Subject: Welding robots for our body lines

Hello,

We run car body lines in several plants and keep our own repair crews. We need 400 six-axis spot welding robots a year, each complete with its welding gun, the gun's supply lines and whatever it needs to stand on a concrete floor. Your maker's control cabinet feeds it with three-phase 400 V.

The robot must carry 210 kg, gun included, with the centre of mass up to 200 mm ahead of the tool face, and reach 2,700 mm from its upright axis to the wrist centre. Work stands all round it, so it must serve the full circle, and make a quarter turn at full load and reach within 2 s. Each weld should land within 0.5 mm of the last one. The gun must press with 4 kN and open at least 150 mm at the caps. We stock 16 mm caps to ISO 5821, and our other tools fit ISO 9409-1-160 with M10 screws.

Everything at floor level, plugs included, must stay inside a 1.9 m square centred on the robot. The whole machine may weigh 2,200 kg. Spatter and cooling water are everyday matters, so the electrics need IP65.

We pay for every repair. A crew must be able to change any axis motor without taking an arm off, and the gun's hoses and cables without opening a joint. If an axis runs into its end stop at full speed, only cheap pieces may need renewing.

We aim for 60,000 euros each, without the cabinet. The maker is a heavy machine builder who works with a jobbing foundry. Its plate-cutting table is 1,250 mm wide, and it can't carry expensive hard tooling at this volume.

Regards,
Head of Body Shop Maintenance

The designer's answer:

**What 210 kg at 2.7 m asks for**

I take the load's centre 240 mm ahead of the tool face, a little beyond the brief. The flange lies 230 mm past the wrist centre, so the load hangs 470 mm from the wrist and up to 3.17 m from the upright axis. The cases that matter are holding the arm level, starting and stopping the turn, closing the gun, and a run into an end stop.

**An arm, not a frame**

A gantry over a circle of 2.7 m radius needs legs far outside a 1.9 m square. A jointed arm fits: 350 mm from the upright axis to the shoulder, a 1,250 mm link and a 1,100 mm arm give the 2,700 mm.

I could drive the elbow through a parallelogram from the shoulder. That moves its motor down, but adds a rod and two joints, and limits how far the arm folds. I put the A3 motor and reducer at the elbow instead, and the arm swings through 274°.

**Holding the arm level**

Link and arm stretched level load the shoulder with about 11.1 kN m. Through 215:1 at 85% efficiency, that would take a 61 N m motor. A counterbalance is cheaper. A 195 mm crank behind the shoulder pulls on five nested springs, whose rates add up to about 69 N/mm. They pull 20 kN with the link upright and 37 kN with it level. At level the lever is 179 mm, so they carry 6.6 kN m. The motor is left with about 4.5 kN m, against 26 × 215 × 0.85 = 4.75 kN m. A gas cylinder would be lighter, but it loses pressure and the crews would have to refill it.

**What each axis needs and has**

Cycloidal reducers bring their own main bearings and have little play. A planetary box would need a separate large bearing at each joint.

- **A1:** The stretched arm has an inertia of about 3,550 kg m². The motor drives a 17:103 spur stage and a 34.5:1 reducer, which gives 4.6 kN m rated and 11.1 kN m peak.
- **A3:** The load takes 210 × 9.81 × 1.57 m = 3.2 kN m and the wrist about 0.9 kN m, against 4.75 kN m.
- **A4 and A5:** Each holds 210 × 9.81 × 0.47 m = 0.97 kN m, against 1.38 and 1.26 kN m.
- **A6:** It has 765 N m, enough for a load centred 370 mm off its axis.

Every reducer is rated above what its motor holds. A1 to A3 are all run at 26 N m, so they share one size of amplifier and cable. The wrist uses three equal 9 N m motors. Both choices serve the price and the crews' spares shelf.

**Wrist motors as ballast**

Three motors in the wrist would load A3 with 31.5 kg × 9.81 × 1.1 m = 340 N m. On the arm's tail they help to balance it. The price is three concentric shafts, toothed belts and bevel gears, and the controller must cancel the coupling between the axes. Splines let the wrist draw off the arm and leave the motors behind.

**Castings where the load turns corners**

Base, column, link arm and swing housing are sand-cast ductile iron. Arm housing, wrist root and fork are A356 aluminium, because their weight hangs on A2 and A3. At 400 a year, patterns pay and dies don't. Sand casting asks for draft, cored hollows and machining stock at each joint face.

The link arm's walls are 13 mm and thicken to about 35 mm near the open hub, where they carry everything. I estimate a stress amplitude of 100 MPa there, so the round heels of these walls must not be ground square in fettling.

The three long shafts are 42CrMo4 ends and middles welded to drawn steel lengths. Most covers are laser-cut sheet, and the hose retractor's shells are vacuum-formed ABS over simple forms.

**Standing on concrete**

In a crash at the shoulder's stop the robot tips with roughly 40 kN m: the stop's 130 kN on a 236 mm radius gives 31, and counterbalance and weight the rest. Eight screws on the base's 920 mm circle would each pull 2 × 40 / (8 × 0.46) = 22 kN out of the concrete. A 1,500 mm floor plate with 16 anchors brings this down to 7 kN. Whether the floor holds that depends on its concrete's strength and thickness, which the buyer has yet to give. A solid 60 mm plate would weigh 400 kg more and break the mass limit, so it is 39.5 mm thick with a 700 mm hole. The cutting table splits it into a 1,230 mm middle and two welded segments.

**Stops that fold**

A fixed stop on A1 would cost part of the circle. A tooth under the column therefore pushes a dog along a rod, which allows 370°. Behind a polyurethane ring, a steel tube folds at about 90 kN over 52 mm and takes 4.7 kJ, against 4.0 kJ in the moving arm. On A2 a can folds at 130 kN over 24 mm: 3.1 kJ against 2.8 kJ of motion. But the weight that the springs leave over adds 4.5 kN m × 24/236 = 0.46 kJ meanwhile, so the can falls short and must be made longer. A3 and A5 end on polyurethane. A4 and A6 have no stop, and only the controller ends their range.

**The gun**

A C-shaped gun puts its drive in line with the caps, out among the panels. I choose scissor jaws, with the drive close to the flange's axis. The caps sit 544 mm from the pivot and the drive acts on 183 mm when shut, so 4 kN takes 11.9 kN of the actuator's peak of 15 kN. The copper arms have 50 mm necks. Below the clamp they see 4,000 × 429 / 12,270 mm³ = 140 MPa, so they are made of age-hardened CuCr1Zr in place of pure copper. Cooling water runs through the arms to the caps.

**Hoses and cables**

The robot's own cables loop inside a drum round A1, then run through the hollow link arm. The gun's current, water and signals have a separate hose, outside the link and arm. A slide with 580 mm of travel and a spring of 50 to 475 N takes up its slack. Motors, reducers, bearings, belts, transformer, gun actuator and plugs are bought.

**Assembly and service**

The floor plate is anchored first, then the turntable is bolted down. Link arm, finished arm with wrist, counterbalance, hoses and gun follow. The counterbalance is closed in a press, and a split spacer holds its rod out while the crank pin goes in. Each axis has a notch and gauge point for zeroing, and each gear unit a filler and a drain.

**Check against the brief**

- **Payload 210 kg:** not surely met with the arm reaching forward, where A2 keeps only about 5% in hand. The machine's own weight makes 5.3 of the 11.1 kN m, so pieces 5% heavier would add 0.26 and use that up. Missed when it holds the load far back over its own head: with the link 45° back and the arm level behind it, the load is about 9 kN m and the springs carry 3.3, so A2 must hold 5.7 against 4.75. For longer work there the robot has to turn round. To carry it surely in both places, A2 must run at its motor's full 34 N m, 34 × 215 × 0.85 = 6.2 kN m, on a reducer rated above that. This costs weight and the shared amplifier size. The present reducer is as wide as the link's hub and ends 5 mm from its back wall, so a larger one needs a new hub, which is still to be worked out. The 9% left over the 5.7 is to be checked once the castings are weighed. Another 100 kg would take A2 to A5 past their rating, though not past their peak.
- **Reach 2,700 mm:** met.
- **Full circle:** met, 370°.
- **Quarter turn in 2 s:** about 1.6 s on paper; to be tested.
- **Weld within 0.5 mm:** to be tested. The play of the A1 spur stage alone can show nearly 0.2 mm at the caps with the arm stretched.
- **Gun 4 kN, 150 mm open:** met, with 189 mm between the caps.
- **Caps, tool face, 400 V:** met for caps, tool face and motors. The welding transformer takes 500 V at 1 kHz from a weld timer, which isn't in the model. Whether the maker supplies one with the control cabinet must be asked of the maker.
- **1.9 m square:** met. The plugs reach 831 mm behind the axis.
- **2,200 kg:** met at 1,837 kg. The finished pieces may come out 5% heavier.
- **IP65:** provided for at motors, plugs and the dry part of the connector box; to be tested. The drum and the water bay drain instead.
- **Motor change:** met. All six come out from outside, once the arm is propped.
- **Gun hoses and cables:** met. The drum halves come off sideways.
- **Cheap crash repair:** missed on A2 until its can is longer; otherwise to be tested. The folding forces are worked out only and need a drop test. A4 and A6 have no stop, so an overrun there would strain the gun hose. Each therefore gets a separate safety limit in the controller that halts it before the hose winds up. Its angle is still to be found in the first robot's trial, before any robot is delivered, with the wrist straight and both turned the same way, where their twists add up.
- **60,000 euros:** not costed; quotes for castings and bought units are needed before release. Shared motors and amplifiers, sand patterns and the three-piece plate serve it.

Two points stay open. The springs are at their fatigue limit if a cell swings the link from upright to level in every cycle, and such cells must renew them on a schedule that has yet to be set by a fatigue test. In case one breaks early, the A2 brake must hold the stretched arm on the other four. Without the outer spring's 2.6 kN m that takes (4,500 + 2,600) / 215 = 33 N m, and about as much with the load far back, so the brake is rated for 40 N m to allow for wear and heavier castings. As at least 20 kN press on its cap, the counterbalance must be exchanged whole, and its tie nuts are five-sided, so that no ordinary spanner undoes them. The 2,570 mm gun hose has little margin at the ends of the wrist's travel. The wrist folds right back only with the gun turned across, and the hose length needs a trial on the first robot.

The model that follows doesn't have A2's stronger drive, its new hub and its longer can yet, and they hold up its release.

design.py (build123d, millimetres) builds the pieces and their assembly, and ends with product, the parts list, where each made piece names the folder of its shop programs. Its other words: bodies: what moves as one, the first standing still; joins: how the copies of a body hold; joints: a tree, each at 0 in the pose drawn; after: joints that move first; stops: copies that meet at the end of a range; loops: pins that close a linkage; couples: gears, screws, belts and cables; followers: pushed along until they touch; springs: their two ends; order: each copy with the way it comes from, and how far; show: about six seconds of the product at work; stands: false if it is held, hung or bolted down; mounted: what a wall, door or bench holds; pushed: stays until it is moved on; slings: cloth or cord fast to two bodies; yearly: how many are made in a year; spec: the ratings, loads, sizes and flows of such a product; drives: what moves each axis; tools: tool points with their payload; harnesses: wires and cables with their ends, holds and runs, cut to length; tolerances: datums, sizes and fits that matter, by piece. Part 1 of 7:

FILE: design.py
"""Six-axis spot welding robot, 210 kg payload, 2,700 mm reach, on its floor plate, with X gun and dress pack.

Each link has a frame of its own: x forward, y to the robot's left, z up when the link arm is upright and the arm level.
"""
import functools
import math
from bisect import bisect
from collections import namedtuple
from itertools import accumulate

from build123d import *


# ---------------------------------------------------------------- axes and pose
SHOULDER_X, SHOULDER_Z, LINK_LENGTH, ARM_LENGTH, ARM_DROP, FLANGE_X = 350, 750, 1250, 1100, 55, 230
A1, A2, A3, A4, A5, A6, GUN_OPEN = 23, 14, 41, 8, 90, -60, 20  # A2 back from upright, A3 forward from stretched
GUN_CLOCK = 60  # the gun is pinned so far round on the flange that its hose winds up alike both ways
TRAVEL = {"A1": (-185, 185), "A2": (-90, 56), "A3": (-119, 155), "A4": (-350, 350), "A5": (-125, 125), "A6": (-350, 350)}
SPEED = {"A1": 86, "A2": 84, "A3": 84, "A4": 100, "A5": 110, "A6": 184}
RATIO = {"A1": 34.5, "A2": 215, "A3": 215, "A4": 180, "A5": 165, "A6": 100}  # A1 has a spur stage as well
MAIN_TORQUE, WRIST_TORQUE, OVERLOAD, EFFICIENCY = 26, 9, 2.4, 0.85  # N m that the motors hold without end

# ---------------------------------------------------------------- fits
LEAD_IN, PLAY, PRESS, SNUG, RING_FIT = 0.5, 0.06, 0.04, 0.03, 0.011  # chamfer; on the diameter: clearance, interference of hubs, of pins, and of bearing rings
BOND, TIGHT = 0.03, 0.09  # on the diameter: room for retaining compound, and interference of thin rings
CORD, GLAND_DEPTH, GLAND_W = 3, 2.3, 3.8  # O-rings, squeezed 23%
SPOT_FACE, SHAFT_EDGE, LOCK_WASHER_T = 2, 0.4, 0.7
PORT, GAUGE = 14, 8  # threads of plugs and hose fittings, and of the zeroing cartridges
# Zeroing: the probe screws onto a cartridge and presses its pin into a notch on the next link, at A1 = 0, link arm upright, arm level and wrist straight
NOTCH_D, NOTCH_H, NOTCH_STEM, GAUGE_GAP, GAUGE_REACH = 12, 6, 6, 0.5, 19  # the reach is from the cartridge's collar to the top of the notch
GAUGE_BAR_W, GAUGE_BAR_T, GAUGE_BAR_SCREWS = 20, 10, (68, 82)
FINE = {PORT: 1.5, 25: 1.5}
PITCH = {3: 0.5, 4: 0.7, 5: 0.8, 6: 1, 8: 1.25, 10: 1.5, 12: 1.75, 16: 2, 20: 2.5, 24: 3, **FINE}
CLEAR = {3: 3.4, 4: 4.5, 5: 5.5, 6: 6.6, 8: 9, 10: 11, 12: 13.5, 16: 17.5, 20: 22, 24: 26}
HEAD = {3: 5.5, 4: 7, 5: 8.5, 6: 10, 8: 13, 10: 16, 12: 18, 16: 24, 20: 30}  # ISO 4762
SOCKET = {3: 2.5, 4: 3, 5: 4, 6: 5, 8: 6, 10: 8, 12: 10, 16: 14, 20: 17}
KEY_W, KEY_H, KEY_L, SHORT_KEY_L, KEY_SEAT, KEY_WAY = 5, 3, 14, 10, 1.9, 1.3  # DIN 6885-3, low for the thin tubes, and only in bonded hubs
SET_SCREW, SET_SCREW_L = 5, 6  # one in each keyed hub holds it along its shaft
SPLINE_MODULE, SPLINE_PLAY, SPLINE_NECK, RELIEF = 0.5, 0.02, 8, 0.5  # involute splines, at every sliding hub; shafts are relieved between their seats
SPLINE_ANGLE = 25
CIRCLIPS = {15: (14.3, 1, 19.5), 25: (23.9, 1.2, 30.5), 35: (33, 1.5, 41.5)}  # DIN 471: groove, thickness, outside
GROOVE_PLAY = 0.1  # a circlip's groove is so much wider than the clip

# ---------------------------------------------------------------- floor plate, base and drum
PLATE_D, PLATE_T, PLATE_HOLE = 1500, 39.5, 700  # 40 plate, ground flat on top
PLATE_SEAM, WELD_BEVEL = 615, 8  # the cutting table is 1,250 wide, so two segments are welded on, well outside the robot's seat
ANCHOR_R, ANCHORS, JACK_R = 695, 16, 720
FOOT_R, FOOT_FLAT, FOOT_BACK, FOOT_TOP, BOLT_R, BOLT_SEAT = 495, 420, 445, 95, 460, 46
TRAY_Z, PEDESTAL_Z, CHANNEL_W = 40, 130, 220  # cable tray, reducer seat and cable inlet
DRUM_R, DRUM_TOP_R, DRUM_TOP, DRUM_T, DRUM_GAP = 416, 394, 304, 2, 0.1  # the gap at each end of a half is in degrees
BOX_W, BOX_D, BOX_H, BOX_Z, BOX_T = 460, 190, 200, 10, 7
BOARD_L, BOARD_W, BOARD_T, BOARD_LIFT = 150, 90, 1.6, 8
# The controller cuts the drives at the ends of the ranges. A1 and A2 then meet polyurethane, and behind it a steel tube that folds in a crash and is renewed after it.
# Trailing stop of A1: a tooth under the column pushes a dog along a rod, onto the buffer 1.5 degrees past each end of the range.
# The tube folds at about 90 kN over 52 mm: 4.7 kJ, against 4.0 of the stretched arm with 210 kg at full speed
TOOTH_R, TOOTH_D, TOOTH_H, CAM_Z, CAM_T, CAM_W = 250, 36, 22, 250, 25, 49
STOP_X, STOP_W, STOP_Z, STOP_FLOOR, STOP_H, STOP_WALL, STOP_ROD_D, STOP_ROD_Z = -260, 64, 108, 33, 93, 26, 40, 65
DOG_L, DOG_NOSE, DOG_TRAVEL, STOP_RING_L, STOP_DOWEL, STOP_CORNER = 60, 24, 58, 10, 16, 7.5
CRUSH_TUBE_D, CRUSH_TUBE_WALL, CRUSH_TUBE_L = 47, 3, 78

# ---------------------------------------------------------------- column
LIP_R, LIP_Z, LEDGE_R, DECK_Z, DECK_T, COLUMN_SEAT, CHAMBER_Z = 426, 322, 362, 392, 18, 280, 365
HOOD_R, HOOD_WALL, WALL_Y, WELL_Y, COLUMN_BACK = 200, 18, -64, -40, -400
FLANK_AT, FLANK_R, FLANK_WALL = (120, -1380, 330), 1700, 16  # the left flank is part of a sphere
WINDOW_R, WINDOW_TIP = 158, (120, 598)
MOTOR_1, MOTOR_2 = (0, 150, 395), (SHOULDER_X, -30, SHOULDER_Z)
MODULE, PINION_TEETH, WHEEL_TEETH, BACKLASH, WHEEL_Z, WHEEL_W = 2.5, 17, 103, 0.12, 291, 24
PINION_D, PINION_L, LONG_PINION_L, PINION_FACE, PINION_NECK = 50, 106, 258, 28, 20
# A2: a degree past the range, the link arm's lug meets a pad on a can, which folds at about 130 kN over 24 mm: 3.1 kJ, against 2.8
STOP_R, STOP_ANGLE, STOP_LUG_W, OVERRUN = 236, -110, 48, 1
PAD_D, PAD_L, PAD_Y, CAN_D, CAN_WALL, CAN_FLOOR, CAN_L, STOP_STROKE = 38, 10, -88, 36, 4.5, 4, 48, 27
# A3: a lug on the link arm squeezes a buffer of 148 cm3 endwise against a cast head on the arm; 0.7 kJ take it about 25 mm
BUFFER_D, BUFFER_L, BUFFER_R, BUFFER_Y, BUFFER_ANGLE = 56, 60, 246, -179, 23.5

# ---------------------------------------------------------------- counterbalance
TRUNNION, CRANK = (-347, -250, 640), 195
BARREL_BORE, BARREL_D, TIE_R, TIE_D, YOKE_T, YOKE_HALF, CAP_T, BACK_CAP_T = 250, 268, 146, 12, 56, 158, 24, 10
BARREL_BACK, BARREL_FRONT, TRUNNION_D, TRUNNION_L, CRANK_PIN_D = -182, 362, 35, 31, 40
RAW_BORE, BORED_L, SPIGOT_D, SPIGOT_L, SPIGOT_PLAY, CAP_SPIGOT = 248, 84, 260, 3, 0.25, 5  # the extrusion is bored where the piston runs, and centred in the yoke
ROD_D, EYE_L, EYE_W, EYE_R, PISTON_T = 40, 80, 42, 46, 16
# The springs pull 20 kN with the link arm upright and 37 kN level: 3.6, 5.9 and 6.7 kN m at 30, 60 and 90 degrees forward.
# With the arm level and 210 kg at 240 from the flange, that leaves the drive 4.5 kN m at most
# They are hot-coiled from ground bar, tempered to 50 HRC, shot-peened, set solid and greased, right and left hand in turn. With the curvature factor of EN 13906-1
# they see 885 MPa at most, and from upright a stroke stress of 230 to 250 at 60 degrees and 380 to 425 at level
SPRINGS = {"Outer spring": (22, 242, 8.25, 815), "Middle spring": (18, 192, 10.5, 800), "Inner spring": (14, 151, 14, 835),
           "Core spring": (11, 118, 18.5, 850), "Centre spring": (9, 91, 23.25, 790)}  # wire, outside, active coils, free length
SPRING_STEP = 2.5  # each spring sits on a step of the piston and in a recess of the cap
CAP_RECESS, GUIDE_D, STOP_SLEEVES = (len(SPRINGS) - 1) * SPRING_STEP, 70, 3  # the sleeves on the rod guide the slender centre spring
SPRING_GRIND = 0.1  # the end coils are ground flat, which takes more than this
GUIDE_RING, SLEEVE_D, SLEEVE_L = (246, 3, 12.7), 28, 24  # the piston's groove, and the bracket's shear sleeves
BRACKET_Y, BRACKET_T, TRUNNION_COVER_D = -410, 32, 72

# ---------------------------------------------------------------- link arm: height, back, front, outer and inner side, fullness, parting
LINK_PARTING, LINK_WALL, HUB_Y, HUB_BACK, HUB_R, HEAD_Y, HEAD_OUT, HEAD_R = -265, 13, -100, -206, 205, -211, -306, 156
LINK_ROWS = [(*row, LINK_PARTING) for row in [
    (-70, -150, 186, -330, -125, 3.2), (100, -160, 204, -345, -110, 3.4), (250, -146, 198, -345, -116, 3.6), (470, -126, 186, -336, -145, 3.8),
    (790, -126, 150, -322, -192, 4), (1050, -136, 134, -310, -214, 4), (1250, -146, 146, -300, -218, 4)]]
LUG_Y, LUG_OUT, LUG_R = -292, -330, 55
# The back and front wall carry the whole link into the hub, so they thicken inward there, and each runs out in a round heel
BACK_HEEL, FRONT_HEEL, HEEL_R, HEEL_FILLET = (-126, 75), (168, 0), 45, 10  # inner face and lower end of each wall
THICK_WALLS, WALL_TAPER = (-55, 180), (40, 200)  # from and to; above that they thin by so much over so much

# ---------------------------------------------------------------- arm: length, bottom, top, left and right side, fullness, parting
TAIL_X, ARM_FRONT, ARM_WALL, BULKHEAD_X, MOTOR_PLATE_T, MOTOR_PITCH = -200, 606, 12, -138, 15, 150
ARM_ROWS = [(*row, 0) for row in [
    (-190, -290, 180, -78, 78, 6), (-130, -290, 180, -82, 82, 5.5), (40, -240, 148, -92, 92, 4), (200, -190, 90, -106, 106, 2.8),
    (350, -177, 67, -120, 120, 2.1), (570, -177, 67, -122, 122, 2)]]
TAIL_H, TAIL_W, MOTOR_3, CUP_Y, CUP_R, ROOT_R = 480, 164, (0, 104, 0), -150, 166, 128
PILOT_RECESS, PLATE_BOSS_D, HUB_COLLAR_D = 5, 84, 58  # ahead of the middle motor, the bearing of the overhung A5 pulley sits in a boss of the motor plate, against its hub's collar

# ---------------------------------------------------------------- wrist
ROOT_STEP, ROOT_END, FORK_BACK, NECK_R = 705, 738, -334, 110
FORK_ROWS = [(*row, 0) for row in [
    (-326, -107, 107, -107, 107, 2), (-295, -106, 106, -126, 112, 2.7), (-240, -99, 99, -143, 115, 4.5), (-170, -90, 90, -147, 115, 6),
    (-80, -93, 93, -147, 115, 6), (0, -98, 98, -147, 115, 6)]]
CHEEK_R, CHEEK_IN, CHEEK_OUT, COVER_Y, COVER_H = 102, 84, 150, -96, 78
SWING_R, SWING_HALF, SWING_END, NOSE_R, SWING_ROOM = 96, 82, 162, 98, 30
LAY_5, LAY_6 = -265, -182.5  # lay shafts, for belts AT5-710 and AT5-545
TUBE_4, TUBE_5, SHAFT_6 = (35, 28), (25, 17), (15, 0)  # outside and bore
NOSE_BEARING_X, NOSE_TIP = -143, 3  # the inner shaft reaches so far through its locating bearing, which a circlip on each side holds against the bevel's thrust and the spline's drag
BEVEL_MODULE, BEVEL_TEETH, BEVEL_FACE, BEVEL_BACK = 2.5, 20, 9, 48
BEVEL_BACKLASH, SHIM_T = 0.06, 0.5  # a shim behind each gear sets the mesh; the two meshes of A6 leave 0.035 at the caps
NEEDLE_D, NEEDLE_L, JOURNAL_FIT, SMALL_BORE = 21, 14, 0.01, 13  # HK 1514 RS on a hardened h5 journal; the small pulleys' seat
PULLEY_TEETH, PULLEY_D, PULLEY_L, PULLEY_BOSS, PULLEY_END, BELT_W = 36, 56, 28, 46, 3, 20  # AT5
INNER_BELT, OUTER_BELT, CARTRIDGE_D, CARTRIDGE_OUT = 104, 133, 60, 104  # from the A4 axis
# Each wrist belt is set to 375 N a strand. The needle roller bearing beside the pulleys takes 2.6 kN of that, and lasts 40,000 h at a mean of 500 rpm
ROLLER_SEAT, SEAL_SEAT, SEAL_ROOM = 87, 78, 4
# At mid-span each long shaft runs on a needle cage in the next, which keeps their first whirl above 5,000 rpm, against 3,070 in use: bore, outside
STEADY_X, RACE_L, RACE_LEAD, CAGE_L, CAGES = 300, 14, 5, 10, {"Middle tube": (22, 26), "Inner shaft": (12, 15)}
ROLLER_D, ROLLER_W, ROLLER_GRIP, ROLLER_THROW, ROLLER_FOOT, MOTOR_SLIDE = 36, 22, 31, 7, 16, 3  # the belts are tightened by eccentric rollers, and by shifting two motors
FLANGE_D, FLANGE_PCD, FLANGE_RECESS, FLANGE_BACK = 200, 160, 100, 202  # ISO 9409-1-160-6-M10

# ---------------------------------------------------------------- gun
GUN_PIVOT, GUN_TRUNNION, GUN_EYE = (440, 0, -195), (405, 0, 5), (668, 0, 5)
ADAPTER_T, ADAPTER_SPIGOT, GUN_HALF, GUN_PLATE, JAW_HALF, PIVOT_D, ANCHOR_PIN_D = 30, 5, 88, 12, 53, 30, 25
# The fixed jaw has no play: both its pins are tight in it and in the cheeks, and the anchor pin is so much short at each end that its screws clamp cheeks, spacers and jaw
ANCHOR_DRAW = 0.5
PORT_RING_D, PORT_RING_T = 18, 1.5  # the sealing rings of the water elbows
THROAT, GUN_REACH, GUN_ARM_D, SHANK_D, CAP_D, CAP_L = 172, 544, 50, 20, 16, 22  # caps to ISO 5821
# The arms are eight-sided, with a turned neck for the clamp. Their tips are slanted on the outside and on both flanks: how far in, over what length
GUN_ARM_FLATS, NECK_END, TIP_PAST, OUTER_SLANT, SIDE_SLANT = 70, -200, 16, (25, 60), (17, 80)
# A curved shield on each arm's shoulder, and a leather apron between the two, keep spatter off the jaws, the hoses and the current straps.
SHIELD_T, SHIELD_W, SHIELD_CORNER, SHIELD_BASE, APRON_T, APRON_END, APRON_KNEE, APRON_BELLY_R, STRIP_X, STRIP_W, STRIP_T = 4, 280, 50, (95, 212), 2, 130, (90, 20, 22), 80, 115, 20, 3
SHIELDS = {"Moving shield": ((60, 46, 55), (55, 57, 140)), "Fixed shield": ((30, 76, 52), (40, 54, 70))}  # inner and outer wing: radius, angle, straight length
CLAMP_TOP, CLAMP_H, CLAMP_W, INSULATOR_T, JAW_T, JAW_EDGE, FIXED_JAW_W = -36, 76, 84, 3, 20, -62, 76
SHANK_BORE, SHANK_SEAT, SHANK_TAPER, PLUG_L, PORT_DROP, BUS_W, BUS_T, BUS_BOW = 8, 16.5, 0.1, 8, 49, 50, 12, 14  # water passages, and a shunt of 600 mm2
# Each arm has two bores: one feeds a tube that ends under the cap, and the water comes back round that tube into the other
WATERWAY_D, WATERWAY_Y, WATER_TUBE, SHANK_GAP = 9, 8.5, (5, 6), 3
CAP_FORCE, GUN_THRUST = 4000, 15000  # N, rated at the caps and peak of the actuator

# ---------------------------------------------------------------- dress pack
SADDLE_X, SADDLE_T, SADDLE_R = 326, 20, 125
DRESS_D, LOOM_D = 66, 55  # protective hoses of the tool's supply and of the robot's own cables
ELECTRICS_D = 30  # the tool's cables without the water hoses
# The retractor is two rounded half shells that meet at the hose's height: the inside's floor, half height and corner radius, and its front, shoulder, tail and left side
RETRACTOR_Z, RETRACTOR_H, RETRACTOR_ROUND, RETRACTOR_FRONT, RETRACTOR_SHOULDER, RETRACTOR_TAIL, RETRACTOR_LEFT = 237, 55, 44, 260, -60, -550, 200
RETRACTOR_WALL, RETRACTOR_GAP, RETRACTOR_DRAFT, RETRACTOR_PLATE, OUTLET_Y, INLET_Y = 3.1, 0.3, 3, 6, -45, 110  # 4 mm sheet thins to this wall, and is trimmed so much short
RETRACTOR_SEAM, RETRACTOR_UNDER = RETRACTOR_Z + RETRACTOR_H, RETRACTOR_Z - RETRACTOR_WALL - RETRACTOR_PLATE
# In the retractor the hose is clamped to a slide, which a spring round the hose pushes back with 50 to 475 N
SLIDE_X, SLIDE_HALF, SLIDE_TRAVEL, SHOE, RAIL_H, SPRING_POCKET, RETRACTOR_SPRING = -400, 18, 580, (-14, 66), 9, 92, (5, 82, 19, 800)

X, Y, Z = Vector(1, 0, 0), Vector(0, 1, 0), Vector(0, 0, 1)
ORIGIN = Vector(0, 0, 0)


def polar(radius, angle, centre=(0, 0)):
    return centre[0] + radius * math.cos(math.radians(angle)), centre[1] + radius * math.sin(math.radians(angle))


def at_y(point, y):
    """A point of the side view (x, z) at the depth y."""
    return Vector(point[0], y, point[-1])


def barrel_span(lean):
    """From the trunnion to the crank pin."""
    return at_y(polar(CRANK, 180 + lean, SHOULDER), TRUNNION[1]) - Vector(TRUNNION)


SHOULDER, ELBOW = (SHOULDER_X, SHOULDER_Z), (0, LINK_LENGTH)
SPAN = barrel_span(A2)
CRASH_LEAN = TRAVEL["A2"][0] - OVERRUN - math.degrees(STOP_STROKE / STOP_R)
ROD_IN, ROD_OUT = 3, math.ceil(barrel_span(CRASH_LEAN).length - SPAN.length) + 2  # the rod still has travel when the forward stop is fully crushed
PISTON_X = BARREL_BACK + ROD_IN
SPRING_FITTED = BARREL_FRONT - PISTON_X - PISTON_T

BASE = Pos(0, 0, PLATE_T) * Rot(0, 0, 180 + A1)
COLUMN = Pos(0, 0, PLATE_T) * Rot(0, 0, 180)
BARREL = COLUMN * Pos(TRUNNION) * Rot(0, -math.degrees(math.atan2(SPAN.Z, SPAN.X)), 0)
LINK = COLUMN * Pos(SHOULDER_X, 0, SHOULDER_Z) * Rot(0, -A2, 0)
ARM = LINK * Pos(0, 0, LINK_LENGTH) * Rot(0, A3 - 90, 0)
SHAFTS = ARM * Pos(0, 0, -ARM_DROP)
FORK = SHAFTS * Pos(ARM_LENGTH, 0, 0) * Rot(A4, 0, 0)
SWING = FORK * Rot(0, A5, 0)
TOOL = SWING * Pos(FLANGE_X, 0, 0) * Rot(A6 + GUN_CLOCK, 0, 0)
JAW = TOOL * Pos(GUN_PIVOT)
FIXED_JAW = JAW * Rot(0, GUN_OPEN, 0) * Rot(0, 0, 180)


# ================================================================ features
# A machined feature starts at its spots and runs into the metal, against `way`.
# drill, ream, tap; blind: drilled, with its point; cone: drilled and countersunk; sink: a flat counterbore; seat: a fitting bore with a lead-in, open within `inner` at its floor; pad: a faced ring.
Cut = namedtuple("Cut", "kind spots way d depth inner", defaults=(0, 0))


def plane(spot, way, across=None):
    return Plane(origin=spot, x_dir=across or (Y if abs(way.X) > 0.99 else X - way * way.X), z_dir=way)


def ring(centre, way, radius, count=0, start=0, angles=None):
    """Spots on a pitch circle."""
    return [plane(centre, way).from_local_coords(polar(radius, a)) for a in angles or [start + k * 360 / count for k in range(count)]]


def shifted(spots, by):
    return [Vector(s) + by for s in spots]


def sunk(spots, way, m, depth, sink):
    """Counterbored clearance holes for cap screws."""
    return [Cut("drill", spots, way, CLEAR[m], depth), Cut("sink", spots, way, HEAD[m] + 1.5, sink)]


def gland(spot, way, bore, width, inner):
    """The step for an O-ring of this bore."""
    return Cut("seat", [spot], way, bore + 2 * width, GLAND_DEPTH, inner)


Gauge = namedtuple("Gauge", "notch way along")  # the notch's foot in the zero pose, the way that it looks, and the way to the bracket's screws


def notch_hole(spot, way):
    return Cut("ream", [spot], way, NOTCH_STEM - SNUG, 9)


def gauge_seat(gauge):
    """The underside of the bracket, over the notch."""
    return gauge.notch + gauge.way * (NOTCH_H + GAUGE_REACH - GAUGE_BAR_T)


def gauge_screws(gauge):
    return Cut("tap", [gauge_seat(gauge) + gauge.along * far for far in GAUGE_BAR_SCREWS], gauge.way, 5, 12)


def gauge_pad(gauge, height, end=GAUGE_BAR_SCREWS[1] + 7, taper=-3):
    slab(oblong(GAUGE_BAR_SCREWS[0] - 9, -GAUGE_BAR_W / 2, end, GAUGE_BAR_W / 2, 4), 0, -height, plane(gauge_seat(gauge), gauge.way, gauge.along), taper=taper)


def radial(radius, height, angles):
    """Spots round z, each with its way outward."""
    return [(Vector(*polar(radius, a), height), Vector(*polar(1, a))) for a in angles]


def oil_ports(ports, depth, thread=10):
    """Plug holes, each with a drilling that goes on into the gears."""
    return [cut for spot, way in ports for cut in (Cut("tap", [spot], way, PORT, thread), Cut("drill", [spot], way, 8, depth))]


def oil_holes(ports, depth, d=8):
    return [Cut("drill", [spot], way, d, depth) for spot, way in ports]


def outline(points):
    """A closed sketch through points (u, v) or (u, v, corner radius)."""
    if sum(a[0] * b[1] - a[1] * b[0] for a, b in zip(points, [*points[1:], points[0]])) < 0:
        points = points[::-1]
    with BuildSketch() as sketch:
        Polygon(*[p[:2] for p in points], align=None)
        for p in points:
            if len(p) > 2:
                fillet(sketch.vertices().sort_by_distance((p[0], p[1], 0))[0], p[2])
    return sketch.sketch


def oblong(u0, v0, u1, v1, radius=0):
    return outline([(u, v, radius) if radius else (u, v) for u, v in ((u0, v0), (u1, v0), (u1, v1), (u0, v1))])


def slab(sketch, low, high, on=Plane.XY, mode=Mode.ADD, taper=0):
    return extrude(on.offset(low) * sketch, abs(high - low), dir=on.z_dir * math.copysign(1, high - low), taper=taper, mode=mode)


def across(sketch, y0, y1, mode=Mode.ADD):
    """A side view (x, z) extruded from y0 to y1."""
    return slab(sketch, -max(y0, y1), -min(y0, y1), Plane.XZ, mode)


def spun(profile, spot=ORIGIN, way=Z, mode=Mode.ADD):
    """A half section (radius, height) revolved about `way`."""
    out = plane(spot, way).x_dir
    return revolve(Plane(origin=spot, x_dir=out, z_dir=out.cross(way)) * outline(profile), Axis(spot, way), mode=mode)


def boss(spot, way, d, height, mode=Mode.ADD, draft=3):
    """A cast boss whose face is at the spot."""
    return spun([(0, 0), (d / 2, 0), (d / 2 + height * math.tan(math.radians(draft)), -height), (0, -height)], spot, way, mode)


def tube(bore, d, low, high):
    return [(bore / 2, low), (d / 2, low), (d / 2, high), (bore / 2, high)]


def eased(profile, size=LEAD_IN):
    """A turned half section with its square outside corners chamfered."""
    points = []
    for before, corner, after in zip([profile[-1], *profile], profile, [*profile[1:], profile[0]]):
        p, a, b = Vector(corner), (Vector(corner) - Vector(before)), (Vector(after) - Vector(corner))
        if corner[0] > 0 and a.normalized().cross(b.normalized()).Z > 0.999 and min(a.length, b.length) > 2 * size:
            points += [tuple(p - a.normalized() * size)[:2], tuple(p + b.normalized() * size)[:2]]
        else:
            points.append(corner)
    return points


def machine(cuts):
    """Takes the features out of the piece that is being built: faces and counterbores, then seats, then holes."""
    for kinds in (("pad", "sink"), ("seat",), ("drill", "blind", "cone", "ream"), ("tap",)):
        tools = []
        for cut in cuts:
            if cut.kind in kinds and cut.depth and cut.spots:
                r, depth = cut.d / 2, cut.depth
                edge = {"seat": LEAD_IN, "cone": r}.get(cut.kind)
                wall = [(r + edge, 0), (r, edge), (r, depth)] if edge else [(r, 0), (r, depth)]
                if cut.kind == "tap":
                    wall += [(r - PITCH[cut.d] / 2, depth + more) for more in (0, 3 * PITCH[cut.d])]
                tool = Solid.revolve(Face(Wire.make_polygon([(u, 0, v) for u, v in [(0, 0), *wall, (0, wall[-1][1] + 0.6 * r * (cut.kind == "blind"))]])), 360, Axis.Z)
                tools += [plane(spot, cut.way if cut.kind == "pad" else -cut.way) * tool for spot in cut.spots]
        if tools:
            add(tools, mode=Mode.SUBTRACT)


def turned(profile, cuts=(), keyway=0):
    """A piece of revolution about z; keyway: the bore that takes a key on the side +x."""
    with BuildPart() as piece:
        spun(eased(profile))
        machine(cuts)
        if keyway:
            slab(oblong(0, -KEY_W / 2, keyway / 2 + KEY_WAY, KEY_W / 2), min(p[1] for p in profile), max(p[1] for p in profile), mode=Mode.SUBTRACT)
    return piece.part


def plate(sketch, thickness, cuts=()):
    with BuildPart() as piece:
        slab(sketch, 0, thickness)
        machine(cuts)
    return piece.part


# A fold starts at this x of the flat blank and runs toward `way`; its radius is that of the sheet's middle, and a positive angle folds up.
Fold = namedtuple("Fold", "start way radius angle")


def fold_end(fold):
    return fold.start + fold.way * fold.radius * math.radians(abs(fold.angle))


def folded(blank, thickness, folds):
    """A blank that lies on z = 0, bent from its ends inward."""
    beyond = lambda x, way: Pos(x + way * 1000, 0, 0) * Solid.make_box(2000, 2000, 2000, Plane((-1000, -1000, -1000)))
    for fold in folds:
        up = math.copysign(1, fold.angle)
        hinge = Axis((fold.start, 0, thickness / 2 + up * fold.radius), Y * (-fold.way * up))
        flap = Compound((blank & beyond(fold_end(fold), fold.way)).solids())
        with BuildPart() as sheet:
            add(blank)
            add(beyond(fold.start, fold.way), mode=Mode.SUBTRACT)
            revolve(sheet.faces().filter_by(Axis.X).filter_by_position(Axis.X, fold.start - 0.01, fold.start + 0.01), hinge, abs(fold.angle))
            add(flap.translate(X * (fold.start - fold_end(fold))).rotate(hinge, abs(fold.angle)))
        blank = sheet.part
    return blank


def casting(skin, rooms, cuts):
    with BuildPart() as piece:
        add(skin)
        if rooms:
            add(rooms, mode=Mode.SUBTRACT)
        machine(cuts)
    return piece.part


def flank(teeth, module, thinner, low=1.25, high=1, angle=20):
    """An involute flank from root to tip: radius, and half the tooth's angle there."""
    pitch = module * teeth / 2
    base, root, tip = pitch * math.cos(math.radians(angle)), pitch - low * module, pitch + high * module
    roll = lambda r: math.sqrt(max(r / base, 1) ** 2 - 1) - math.acos(min(base / r, 1))
    start = max(base, root)
    radii = [root] * (root < base) + [start + (tip - start) * (k / 4) ** 1.4 for k in range(5)]
    return [(r, math.degrees((math.pi * module / 2 - thinner) / (2 * pitch) + roll(pitch) - roll(r))) for r in radii]


def gear_outline(teeth, thinner=BACKLASH, module=MODULE, **form):
    side = flank(teeth, module, thinner, **form)
    up, down = ([polar(r, way * a) for r, a in side] for way in (-1, 1))
    with BuildLine() as tooth:
        for points in (up, down):
            ThreePointArc(points[-5], points[-3], points[-1])
            if len(points) > 5:
                Line(points[0], points[1])
        Line(up[-1], down[-1])
        Line(down[0], polar(side[0][0], 360 / teeth - side[0][1]))
    return Face(Wire([edge.rotate(Axis.Z, k * 360 / teeth) for k in range(teeth) for edge in tooth.wire().order_edges()]))


def spline_teeth(d):
    return round((d - RELIEF) / SPLINE_MODULE) - 2


def spline_bore(d):
    return SPLINE_MODULE * (spline_teeth(d) - 2)


def spline_outline(d, hub=False):
    """The spline of a shaft of this nominal size, or the hole of its hub."""
    return gear_outline(spline_teeth(d), -SPLINE_PLAY * hub, SPLINE_MODULE, angle=SPLINE_ANGLE, **({"low": 1, "high": 1.1} if hub else {}))


def section(x, y0, y1, z0, z1, n, mid, slope):
    """The outline across X at x: y0 to y1 wide at height mid, z0 to z1 high. n: 2 an ellipse, 3 full, 6 nearly square; (above, below) if they differ. Both halves lean in from mid by slope, the draft."""
    y, half, edges = (y0 + y1) / 2, (y1 - y0) / 2, []
    for high, power in zip((z1 - mid, z0 - mid), n if isinstance(n, tuple) else (n, n)):
        lean = min(slope * abs(high), 0.6 * half)
        turns = [k * math.pi / 400 for k in range(401)]
        rise = [abs(math.sin(t)) ** (2 / power) if 0 < k < 400 else 0 for k, t in enumerate(turns)]
        fine = [Vector(x, y + (half - lean * r) * math.copysign(abs(math.cos(t)) ** (2 / power), math.cos(t)), mid + high * r) for t, r in zip(turns, rise)]
        run = [0, *accumulate((b - a).length for a, b in zip(fine, fine[1:]))]
        spots = [(bisect(run, s := run[-1] * k / 12) - 1, s) for k in range(1, 12)]
        points = [fine[0], *(fine[i] + (fine[i + 1] - fine[i]) * ((s - run[i]) / (run[i + 1] - run[i])) for i, s in spots), fine[-1]]
        ways = [Vector(0, -lean, way * high).normalized() * (run[-1] / 12) for way in (1, -1)]
        edges.append(Edge.make_spline(points, ways, parameters=list(range(13)), scale=False))
    return Wire(edges)


def even(rows):
    """Rows at even steps, on curves that pass through the given ones and never overshoot them: a loft through uneven sections bulges."""
    flat = [(*r[:5], *(r[5] if isinstance(r[5], tuple) else (r[5], r[5])), r[6]) for r in rows]
    steps = [math.hypot(b[0] - a[0], max(abs(v - u) for u, v in zip(a[1:5], b[1:5]))) for a, b in zip(flat, flat[1:])]
    rates = [[(v - u) / h for u, v in zip(a, b)] for a, b, h in zip(flat, flat[1:], steps)]
    slopes = [rates[0], *([2 * p * q / (p + q) if p * q > 0 else 0 for p, q in zip(a, b)] for a, b in zip(rates, rates[1:])), rates[-1]]
    out, count = [], 16
    for i in range(count):
        s, k = i * sum(steps) / (count - 1), 0
        while k < len(steps) - 1 and s > steps[k]:
            s, k = s - steps[k], k + 1
        t, h = s / steps[k], steps[k]
        r = [(1 + 2 * t) * (1 - t) ** 2 * a + t * (1 - t) ** 2 * h * p + t * t * (3 - 2 * t) * b + t * t * (t - 1) * h * q for a, b, p, q in zip(flat[k], flat[k + 1], slopes[k], slopes[k + 1])]
        out.append((*r[:5], (r[5], r[6]), r[7]))
    return out


def lofted(rows, on, wall=0, past=0, draft=2):
    """A smooth body through rows (x, y0, y1, z0, z1, n, mid); with a wall, the room inside it, which runs past its ends."""
    rows = [(r[0] + past * ((k == len(rows) - 1) - (k == 0)), r[1] + wall, r[2] - wall, r[3] + wall, r[4] - wall, *r[5:]) for k, r in enumerate(rows)]
    return Solid.make_loft([on * section(*r, math.tan(math.radians(draft))) for r in even(rows)])


# ================================================================ bought units
# Cycloidal reducers, with their own main bearings and lip seals: half sections and screw circles along each one's axis
Screws = namedtuple("Screws", "m radius angles")
evenly = lambda count, start=0: [start + k * 360 / count for k in range(count)]
CASE_SCREWS = {"A1": Screws(12, 237, evenly(20, 9)), "A2": Screws(12, 190, evenly(20, 9)), "A3": Screws(12, 150, evenly(16, 11.25)),
               "A4": Screws(10, 74, evenly(16, 11.25)), "A5": Screws(6, 80, evenly(24, 7.5)), "A6": Screws(8, 85, evenly(12, 15))}
CARRIER_SCREWS = {"A1": Screws(16, 160, evenly(12, 15)), "A2": Screws(16, 138, evenly(12)), "A3": Screws(16, 92, [a + b for a in evenly(3, 30) for b in (-33, -11, 11, 33)]),
                  "A4": Screws(8, 99, [a for a in evenly(24, 7.5) if abs(a - 180) > 30]), "A5": Screws(12, 50, evenly(12, 15)), "A6": Screws(10, 62, evenly(6))}
# Dowels carry the shock of a stop beside the screws. Friction alone (0.15) passes 5.0 kN m at the A4 case (28 kN a screw, 130 MPa under its washer),
# 6.5 at the fork (22 kN, 2 d of thread) and 5.4 at the A5 carrier (60 kN), against the drives' peaks of 3.3 and 3.0
DOWELS = {"A4 case": Screws(10, 60, evenly(2, 45)), "A4 carrier": Screws(10, 68, evenly(2, 90)), "A5 carrier": Screws(10, 34, evenly(2)), "Swing housing": Screws(10, 34, evenly(2, A5))}
DOWEL_L = 24
CAM_DOWELS = ring(Z * COLUMN_SEAT, Z, CASE_SCREWS["A1"].radius, angles=(-18, 18))
# An O-ring on each side of the oil ports seals a wrist reducer's case in its bore: the ring's bore, and the middle of each groove
CASE_RINGS, NECK_RING = {"A4": (175, (644, 660)), "A5": (179, (107, 135))}, 70
SLEEVE_R = 30
A5_LEDGE, A5_FLOOR, A5_SCREW_SEAT = 100, 48, 121  # the A5 unit is 184 x 95: its case stands on a ledge in the cheek, and its carrier reaches into the swing housing


def grooved(axis, radius, low, high):
    """The outside of a case with the grooves of its O-rings."""
    floor = round(radius) - GLAND_DEPTH
    return [(radius, low), *[(r, z + side * GLAND_W / 2) for z in CASE_RINGS[axis][1] for r, side in ((radius, -1), (floor, -1), (floor, 1), (radius, 1))], (radius, high)]


REDUCERS = {  # case, carrier, input; their masses in kg
    "A1": ([(195, 138), (225, 138), (225, 250), (250, 250), (250, 280), (204.9, 280), (204.9, 287.5), (195, 287.5), (195, 240), (205, 240), (205, 170), (195, 170)],
           [(68, 130), (194.97, 130), (194.97, 170.03), (204.97, 170.03), (204.97, 239.97), (194.97, 239.97), (194.97, 272), (68, 272), (68, 220), (74, 220), (74, 190), (68, 190)],
           [(56, 136), (67.97, 136), (67.97, 190.03), (73.97, 190.03), (73.97, 219.97), (67.97, 219.97), (67.97, 274), (92, 274), (92, WHEEL_Z), (67.97, WHEEL_Z), (67.97, 301), (56, 301)], (50, 78, 6)),
    "A2": ([(155, 66), (205, 66), (205, 100), (171.9, 100), (171.9, 185), (0, 185), (0, 142), (26, 142), (26, 177), (160, 177), (160, 110), (155, 110)],
           [(28, 60), (154.97, 60), (154.97, 110.03), (159.97, 110.03), (159.97, 171), (134, 171), (134, 176.97), (28, 176.97), (28, 141), (SLEEVE_R + 2, 141), (SLEEVE_R + 2, 107), (28, 107)], (107, 141), (26, 44, 0.5)),
    "A3": ([(40, 95), (134.9, 95), (134.9, 150), (165, 150), (165, 180), (135, 180), (135, 207), (115, 207), (115, 190), (122, 190), (122, 104), (40, 104)],
           [(28, 104.03), (121.97, 104.03), (121.97, 189.97), (114.97, 189.97), (114.97, 215), (0, 215), (0, 165), (28, 165), (28, 158), (SLEEVE_R + 2, 158), (SLEEVE_R + 2, 124), (28, 124)], (124, 158), (16, 28, 0.5)),
    "A4": ([(28, 640), *grooved("A4", 89.93, 640, 750), (76, 750), (76, 735), (82, 735), (82, 664), (28, 664)],
           [(26, 664.03), (81.97, 664.03), (81.97, 734.97), (75.97, 734.97), (75.97, 752), (NECK_R, 752), (NECK_R, 766), (79.93, 766), (79.93, 770),
            *[(NECK_RING / 2 + GLAND_W * out, 770 - GLAND_DEPTH * deep) for out, deep in ((1, 0), (1, 1), (0, 1), (0, 0))], (26, 770), (26, 700), (30, 700), (30, 680), (26, 680)],
           [(21, 642), (25.97, 642), (25.97, 680.03), (29.97, 680.03), (29.97, 699.97), (16, 699.97), (16, 656)], (7, 13, 0.5)),
    "A5": ([(65, 86), (73.93, 86), (73.93, A5_LEDGE), *grooved("A5", 91.93, A5_LEDGE, 143), (65, 143), (65, 125), (68, 125), (68, 95), (65, 95)],
           [(14, A5_FLOOR), (72.97, A5_FLOOR), (72.97, 85), (64.97, 85), (64.97, 95.03), (67.97, 95.03), (67.97, 124.97), (64.97, 124.97), (64.97, 135), (0, 135), (0, 118), (14, 118), (14, 112), (18, 112), (18, 92), (14, 92)],
           [(7.52, 80), (13.97, 80), (13.97, 92.03), (17.97, 92.03), (17.97, 111.97), (7.52, 111.97)], (4.3, 8.6, 0.15)),
    "A6": ([(26, 105), (69.93, 105), (69.93, 162), (NOSE_R, 162), (NOSE_R, 184), (60, 184), (60, 170), (64, 170), (64, 113), (26, 113)],
           [(20, 113.03), (63.97, 113.03), (63.97, 169.97), (59.97, 169.97), (59.97, 185), (75, 185), (75, FLANGE_BACK), (0, FLANGE_BACK), (0, 168), (20, 168), (20, 162), (24, 162), (24, 140), (20, 140)],
           [(13.5, 125), (19.97, 125), (19.97, 140.03), (23.97, 140.03), (23.97, 161.97), (11, 161.97), (11, 128)], (5, 7.5, 0.3))}


def circle(screws, centre, way):
    return ring(centre, way, screws.radius, angles=screws.angles)


def tapped(screws, level, way, depth):
    return [Cut("tap", circle(screws, Z * level, Z), way, screws.m, depth)]


def dowel_holes(joint, centre, way, axis, tight=SNUG):
    return Cut("ream", circle(DOWELS[joint], centre, axis), way, DOWELS[joint].m - tight, DOWEL_L / 2 + 1)


# Each gear unit has a filler and a drain
OIL_R2, OIL_ANGLES = 145, {"A2": (0, 270), "A3": (90, 270), "A4": (-22.5, 90, 270), "A5": (-60, 60), "A6": (60, 240)}
OIL_LEVEL = {"A3": 110, "A4": 652, "A5": 121, "A6": 173}  # along the axis
NOTCHES = {"A1": radial(225, 160, [132])[0], "A3": radial(165, 165, [67.5])[0], "A4": radial(NECK_R, 758, [180])[0], "A6": radial(FLANGE_D / 2, 217, [0])[0]}
ports_at = lambda axis, radius: radial(radius, OIL_LEVEL[axis], OIL_ANGLES[axis])
A2_PLUGS = ring(Z * 185, Z, OIL_R2, angles=OIL_ANGLES["A2"])
REDUCER_CUTS = {
    "A1": ([Cut("drill", circle(CASE_SCREWS["A1"], Z * COLUMN_SEAT, Z), Z, CLEAR[12], 30), Cut("ream", CAM_DOWELS, Z, STOP_DOWEL, 30), notch_hole(*NOTCHES["A1"])], tapped(CARRIER_SCREWS["A1"], PEDESTAL_Z, -Z, 30)),
    "A2": ([*sunk(circle(CASE_SCREWS["A2"], Z * 66, Z), -Z, 12, 34, 13), Cut("tap", A2_PLUGS, Z, PORT, 8)], tapped(CARRIER_SCREWS["A2"], 60, -Z, 30)),
    "A3": ([*sunk(circle(CASE_SCREWS["A3"], Z * 180, Z), Z, 12, 30, 9), *oil_holes(ports_at("A3", 135), 14), notch_hole(*NOTCHES["A3"])], tapped(CARRIER_SCREWS["A3"], 215, Z, 30)),
    "A4": ([*tapped(CASE_SCREWS["A4"], 640, -Z, 17.5), *oil_holes(ports_at("A4", 90), 16, 6), Cut("sink", [spot for spot, _ in ports_at("A4", 78)], -Z, 5, 13), dowel_holes("A4 case", Z * 640, -Z, Z)],
           [Cut("drill", circle(CARRIER_SCREWS["A4"], Z * 766, Z), Z, CLEAR[8], 14), notch_hole(*NOTCHES["A4"]), dowel_holes("A4 carrier", Z * 770, Z, Z, 0)]),
    "A5": ([Cut("drill", circle(CASE_SCREWS["A5"], Z * 143, Z), Z, CLEAR[6], 143 - A5_LEDGE), *oil_holes(ports_at("A5", 92), 25)],
           [*sunk(circle(CARRIER_SCREWS["A5"], Z * 135, Z), Z, 12, 135 - A5_FLOOR, 135 - A5_SCREW_SEAT), dowel_holes("A5 carrier", Z * A5_FLOOR, -Z, Z)]),
    "A6": ([*sunk(circle(CASE_SCREWS["A6"], Z * 184, Z), Z, 8, 22, 9), *oil_ports(ports_at("A6", NOSE_R), 36)], tapped(CARRIER_SCREWS["A6"], FLANGE_BACK, Z, 17))}
WHEEL_SCREWS = Screws(8, 80, evenly(6))
WHEEL_TAPS = tapped(WHEEL_SCREWS, WHEEL_Z, Z, 17)
INPUT_SPLINE = {"A4": TUBE_4[0], "A6": TUBE_5[0]}


def make_reducer_ring(axis, which):
    return turned(REDUCERS[axis][which], REDUCER_CUTS[axis][which])


def make_reducer_input(axis):
    profile = REDUCERS[axis][2]
    if axis in INPUT_SPLINE:
        with BuildPart() as hub:
            spun(profile)
            slab(spline_outline(INPUT_SPLINE[axis], True), profile[0][1], profile[-2][1], mode=Mode.SUBTRACT)
        return hub.part
    if len(profile) > 2:
        return turned(profile, WHEEL_TAPS * (axis == "A1"), SHAFT_6[0] * (axis == "A5"))
    with BuildPart() as sleeve:
        spun(tube(0, 2 * SLEEVE_R + 4 - PLAY, profile[0] + PLAY / 2, profile[1] - PLAY / 2))
        slab(gear_outline(PINION_TEETH, -0.3, low=1, high=1.25), *profile, mode=Mode.SUBTRACT)
    return sleeve.part


# Servomotors: mounting face at z = 0, power and signal sockets on the side +x.
Motor = namedtuple("Motor", "square flange body length cap pilot m screw_r shaft")
MAIN_MOTOR, SHOULDER_MOTOR, WRIST_MOTOR = Motor(180, 16, 268, 308, 146, 180, 12, 107.5, 32), Motor(210, 16, 276, 306, 184, 180, 12, 130, 32), Motor(142, 12, 176, 204, 112, 110, 8, 82.5, 30)
MOTOR_KINDS = {"Main": MAIN_MOTOR, "Shoulder": SHOULDER_MOTOR, "Wrist": WRIST_MOTOR}
KIND_OF = {"A1": "Main", "A2": "Shoulder", "A3": "Main", "A4": "Wrist", "A5": "Wrist", "A6": "Wrist"}
SOCKET_OUT, SOCKET_APART = 22, 44
ROTOR_NOSE, ROTOR_PILOT, ROTOR_SPLINE = -3, 18, 44  # in the wrist motors' hollow shaft: its mouth, and the ends of the pilot and spline that it takes


def motor_screws(motor, spot, way, facing=None):
    return [plane(spot, way, facing).from_local_coords(polar(motor.screw_r, a)) for a in evenly(4, 45)]


def motor_sockets(motor):
    return [Vector(motor.square / 2 + SOCKET_OUT, side * SOCKET_APART / 2, motor.body - 30) for side in (-1, 1)]

def make_stator(motor):
    half = motor.square / 2
    corner = (motor.screw_r - HEAD[motor.m] / 2 - 3) * math.sqrt(2) - half
    octagon = lambda less: outline([(*polar(math.hypot(half - less, corner - less), a + side * math.degrees(math.atan2(corner - less, half - less))), 8) for a in evenly(4) for side in (-1, 1)])
    with BuildPart() as stator:
        slab(oblong(-half, -half, half, half, motor.m + 3), 0, motor.flange)
        slab(octagon(3), motor.flange, motor.body)
        for low, high in ((motor.flange, motor.flange + 24), (motor.body - 62, motor.body - 3)):  # end shield and brake housing
            slab(octagon(0.5), low, high)
        if motor is SHOULDER_MOTOR:  # an eight-sided cap, with a raised cover over the resolver's terminals
            slab(octagon(half - motor.cap / 2), motor.body, motor.length, taper=3)
            slab(oblong(-56, -62, 8, 62, 8), motor.length, motor.length + 7, taper=10)
            for x in (-8, -24, -40):
                slab(oblong(x - 2.5, -48, x + 2.5, 48, 2), motor.length + 7, motor.length + 9)
        else:
            spun([(0, motor.body), (motor.cap / 2, motor.body), (motor.cap / 2 - 3, motor.length, 8), (24, motor.length), (22, motor.length - 2), (0, motor.length - 2)])
        for x in (-56, -42, -28, 28, 42, 56) if motor is MAIN_MOTOR else ():  # ribs on the resolver's cap
            slab(oblong(x - 2.5, -28, x + 2.5, 28, 2), motor.length - 3, motor.length + 1.5)
        spun(eased(tube(0, motor.pilot - PLAY, -4, 2)))
        slab(oblong(-42, motor.body - 54, 42, motor.body - 6, 8), half - 4, half + 8, Plane.YZ)
        for spot in motor_sockets(motor):
            spun(tube(0, 26, -16, 0), spot, X)
        spun([(0, -4), (motor.shaft / 2 + PLAY / 2, -4), (motor.shaft / 2 + PLAY / 2, 36), (half / 2, 36), (half / 2, motor.body - 30), (0, motor.body - 30)], mode=Mode.SUBTRACT)
        machine([Cut("drill", motor_screws(motor, Z * motor.flange, Z), Z, motor.m + MOTOR_SLIDE if motor is WRIST_MOTOR else CLEAR[motor.m], motor.flange),
                 Cut("sink", ring(Z * motor.length, Z, motor.cap / 2 - 20 * (motor is not SHOULDER_MOTOR), 4, 45), Z, 9, 4)])
    return stator.part


def make_rotor(motor):
    """The main motors have a keyed shaft end, the wrist motors a splined blind hollow shaft."""
    r, drum, end, bore = motor.shaft / 2, motor.square / 4 - 0.5, motor.body - 30 - PLAY / 2, (SHAFT_6[0] + RING_FIT + BOND) / 2
    nose = [(0, -48), (r, -48)] if motor is not WRIST_MOTOR else [(0, ROTOR_PILOT + 6), (bore, ROTOR_PILOT + 6), (bore, ROTOR_NOSE), (r, ROTOR_NOSE)]
    with BuildPart() as rotor:
        spun(eased([*nose, (r, 36 + PLAY / 2), (drum, 36 + PLAY / 2), (drum, end), (0, end)]))
        if motor is not WRIST_MOTOR:
            slab(oblong(0, -5, r + 3, 5), -42, -12)
        else:
            slab(spline_outline(SHAFT_6[0], True), ROTOR_PILOT, ROTOR_SPLINE + 2, mode=Mode.SUBTRACT)
    return rotor.part


BEARINGS = {"6002": (15, 32, 9), "6005": (25, 47, 12), "6007": (35, 62, 14), "6010": (50, 80, 16), "6305": (25, 62, 17), "3811": (55, 72, 13), "61912": (60, 85, 13), "NNF5008": (40, 68, 38), "NA4905": (25, 42, 17)}
BEARING_KINDS = {"3811": "double-row angular-contact ball", "NNF5008": "double-row full-complement roller", "NA4905": "needle roller"}
# Lip seals hold the oil wherever a shaft leaves a gear chamber: shaft, seat, width
SEALS = {"Shaft seal": (PINION_D, 72, 8), "Tube seal": (108, 130, 12), "Spindle seal": (TUBE_5[0], 35, 7), "Neck seal": (TUBE_5[0], 52, 7), "Cheek seal": (CARTRIDGE_D, 75, 8), "Inner seal": (SHAFT_6[0], NEEDLE_D, 3)}
BUSHES = {"16x18x12": (16, 18, 12), "35x39x30": (35, 39, 30), "30x34x20": (30, 34, 20), "40x44x12": (40, 44, 12)}  # for slow pivots only


def make_bearing_ring(size, outer):
    bore, d, width = BEARINGS[size]
    race, rib = bore / 2 + (d - bore) * 0.16, bore / 2 + (d - bore) * 0.3
    gap = 0.02 * outer
    track = [(race + gap, 0), (race + gap, width / 3 - gap), (rib + gap, width / 3 - gap), (rib + gap, 2 * width / 3 + gap), (race + gap, 2 * width / 3 + gap), (race + gap, width)]
    with BuildPart() as bearing:
        spun([*track, (d / 2, width), (d / 2, 0)] if outer else [*track, (bore / 2, width), (bore / 2, 0)])
    return bearing.part


def make_bush(size):
    bore, d, length = BUSHES[size]
    return turned(tube(bore + PLAY, d + PRESS, 0, length))


def hexagon(flats):
    return outline([polar(flats / math.sqrt(3), a) for a in evenly(6)])


def make_screw(m, length):
    with BuildPart() as screw:
        spun([(0, -length), (m / 2 - 0.5, -length), (m / 2, 0.5 - length), (m / 2, 0), (HEAD[m] / 2, 0), (HEAD[m] / 2, 0.9 * m), (HEAD[m] / 2 - 0.1 * m, m), (0, m)])
        slab(hexagon(SOCKET[m]), 0.45 * m, m, mode=Mode.SUBTRACT)
    return screw.part


def make_set_screw():
    r = SET_SCREW / 2
    with BuildPart() as screw:
        spun([(0, -SET_SCREW_L), (r - 0.6, -SET_SCREW_L), (r, 0.6 - SET_SCREW_L), (r, 0), (0, 0)])
        slab(hexagon(r), -r, 0, mode=Mode.SUBTRACT)
    return screw.part


def make_countersunk_screw(m, length):
    head = 1.12 * m
    with BuildPart() as screw:
        spun([(0, -length), (m / 2 - 0.5, -length), (m / 2, 0.5 - length), (m / 2, m / 2 - head), (head, 0), (0, 0)])
        slab(hexagon(SOCKET[m] - 1), -0.44 * m, 0, mode=Mode.SUBTRACT)
    return screw.part


def make_bolt(m, length, flats, head):
    with BuildPart() as bolt:
        slab(hexagon(flats), 0, head)
        spun(tube(0, m, -length, 0))
    return bolt.part


def make_nut(m, flats, height):
    return plate(hexagon(flats), height, [Cut("drill", [Z * height], Z, m, height)])


def make_key(length):
    return plate(oblong(-length / 2, -KEY_W / 2, length / 2, KEY_W / 2, KEY_W / 2 - 0.01), KEY_H)


def make_circlip(d):
    groove, thickness, outside = CIRCLIPS[d]
    with BuildPart() as clip:
        spun(tube(groove, outside, 0, thickness))
        slab(oblong(0, -1, outside, 1), 0, thickness, mode=Mode.SUBTRACT)
    return clip.part


def make_belt(centres):
    """Its teeth are left off."""
    with BuildPart() as belt:
        with BuildSketch(Plane.XY.offset((PULLEY_L - BELT_W) / 2)), Locations((centres / 2, 0)):
            SlotCenterToCenter(centres, PULLEY_D + 3)
            SlotCenterToCenter(centres, PULLEY_D + 0.1, mode=Mode.SUBTRACT)
        extrude(amount=BELT_W)
    return belt.part


def make_oil_plug():
    with BuildPart() as plug:
        spun(eased([(0, -12), (PORT / 2, -12), (PORT / 2, 0), (9.5, 0), (9.5, 4.5), (0, 4.5)]))
        slab(hexagon(6), -0.5, 4.5, mode=Mode.SUBTRACT)
    return plug.part


def make_drain_valve():
    """It opens when the drain hose is screwed on."""
    with BuildPart() as valve:
        slab(hexagon(19), 0, 8)
        spun(eased([(0, -12), (PORT / 2, -12), (PORT / 2, 0), (9, 0), (9, 20), (0, 20)]))
    return valve.part


def make_gauge_cartridge(reach):
    sleeve = [(3, 5 - reach), (3, 1 - GAUGE_BAR_T), (GAUGE / 2, 1 - GAUGE_BAR_T)]
    with BuildPart() as cartridge:
        slab(hexagon(15), 0, 5)
        spun([(0, 5 - reach), *sleeve, (GAUGE / 2, 0), (6, 0), (6, 16), (0, 16)])
        spun([(0, -reach), (2.03, -reach), (2.03, 2), (3.5, 2), (3.5, 12), (2.03, 12), (2.03, 16), (0, 16)], mode=Mode.SUBTRACT)
    return cartridge.part


def make_gauge_pin(reach):
    """Drawn lifted by its spring."""
    with BuildPart() as pin:
        spun([(0, GAUGE_GAP - reach), (2, GAUGE_GAP + 2 - reach), (2, 10), (3.3, 10), (3.3, 12), (2, 12), (2, 15.5), (0, 15.5)])
    return pin.part


GAUGE_BAR_CUTS = [Cut("tap", [Z * GAUGE_BAR_T], Z, GAUGE, GAUGE_BAR_T), Cut("drill", [Vector(far, 0, GAUGE_BAR_T) for far in GAUGE_BAR_SCREWS], Z, CLEAR[5], GAUGE_BAR_T)]


def make_gauge_bracket():
    return plate(oblong(-9, -GAUGE_BAR_W / 2, GAUGE_BAR_SCREWS[1] + 7, GAUGE_BAR_W / 2, 4), GAUGE_BAR_T, GAUGE_BAR_CUTS)


def make_rubber_plug(hole, grip):
    """Its two ribs stand out of the hole's size by `grip`."""
    r = hole / 2
    ribs = [p for z in (-9, -5) for p in ((r - grip, z), (r + grip, z + 2.5), (r - grip, z + 3))]
    with BuildPart() as plug:
        spun([(0, -9), *ribs, (r - grip, 0), (r + 4 * grip + 1, 0), (r + 4 * grip, 2), (0, 2)])
    return plug.part


def make_stop_pad():
    spigot = CAN_D / 2 - CAN_WALL - BOND
    return turned([(0, -5), (spigot, -5), (spigot, 0), (PAD_D / 2, 0), (PAD_D / 2, PAD_L), (0, PAD_L)])


def make_o_ring(bore):
    with BuildPart() as seal:
        Torus((bore + CORD) / 2, CORD / 2)
    return seal.part


def make_lip_seal(shaft, d, width):
    """Drawn free: the lip is smaller than its shaft, and the rim larger than its seat."""
    r, rim, k = shaft / 2, d / 2 + 0.15, min(1, (d - shaft) / 22)
    with BuildPart() as seal:
        spun([(r - 0.2 - 0.3 * k, 3 * k), (r + k, k), (r + 3.5 * k, k), (r + 4.5 * k, width - 2.5 * k), (rim - 2.5 * k, width - 2.5 * k), (rim - 2.5 * k, 0), (rim, 0), (rim, width), (r + 2 * k, width)])
    return seal.part


def make_tension_roller(wheel):
    """The screw and the foot round it stand off the hub's centre."""
    top = ROLLER_GRIP + 3
    low, gap, hub = top - ROLLER_W, 0.03 * wheel, ROLLER_D / 2 - 4
    track = [(hub + gap, low + 7 - gap), (hub + 2 + gap, low + 7 - gap), (hub + 2 + gap, top - 7 + gap), (hub + gap, top - 7 + gap), (hub + gap, top)]
    with BuildPart() as roller:
        spun([(hub + gap, low), *track, (ROLLER_D / 2, top), (ROLLER_D / 2, low)] if wheel else [(0, low - 2), (hub, low - 2), *track, (0, top)])
        if not wheel:
            spun(tube(0, ROLLER_FOOT, 0, low - 1), X * ROLLER_THROW)
            machine(sunk([Vector(ROLLER_THROW, 0, top)], Z, 6, top, top - ROLLER_GRIP))
    return roller.part


def make_bellows():
    length, cuff, folds = SPAN.length - EYE_L - BARREL_FRONT - CAP_T, 5, 12  # the cuff keeps the folds off the cap's vent
    wave = [(25, 0)] + [(25 + 25 * (k % 2), cuff + (length - cuff) * k / (2 * folds)) for k in range(2 * folds + 1)]
    with BuildPart() as bellows:
        spun(wave + [(r - 4, z) for r, z in wave[::-1]])
    return bellows.part


# Hinged hose holders: the foot lies on z = 0 and the hose runs along x.
HOSE = {"Dress holder": DRESS_D, "Loom holder": LOOM_D, "Bundle holder": 42, "Supply holder": 36, "Cable holder": 32}
CLIP_RING = Vector(0, -64, -28)  # the deck clips have one bolt, and their ring hangs beside it
FOOT_T, HOLDER_LIFT = 10, 8
Holder = namedtuple("Holder", "piece host spot up along boss", defaults=(0,))
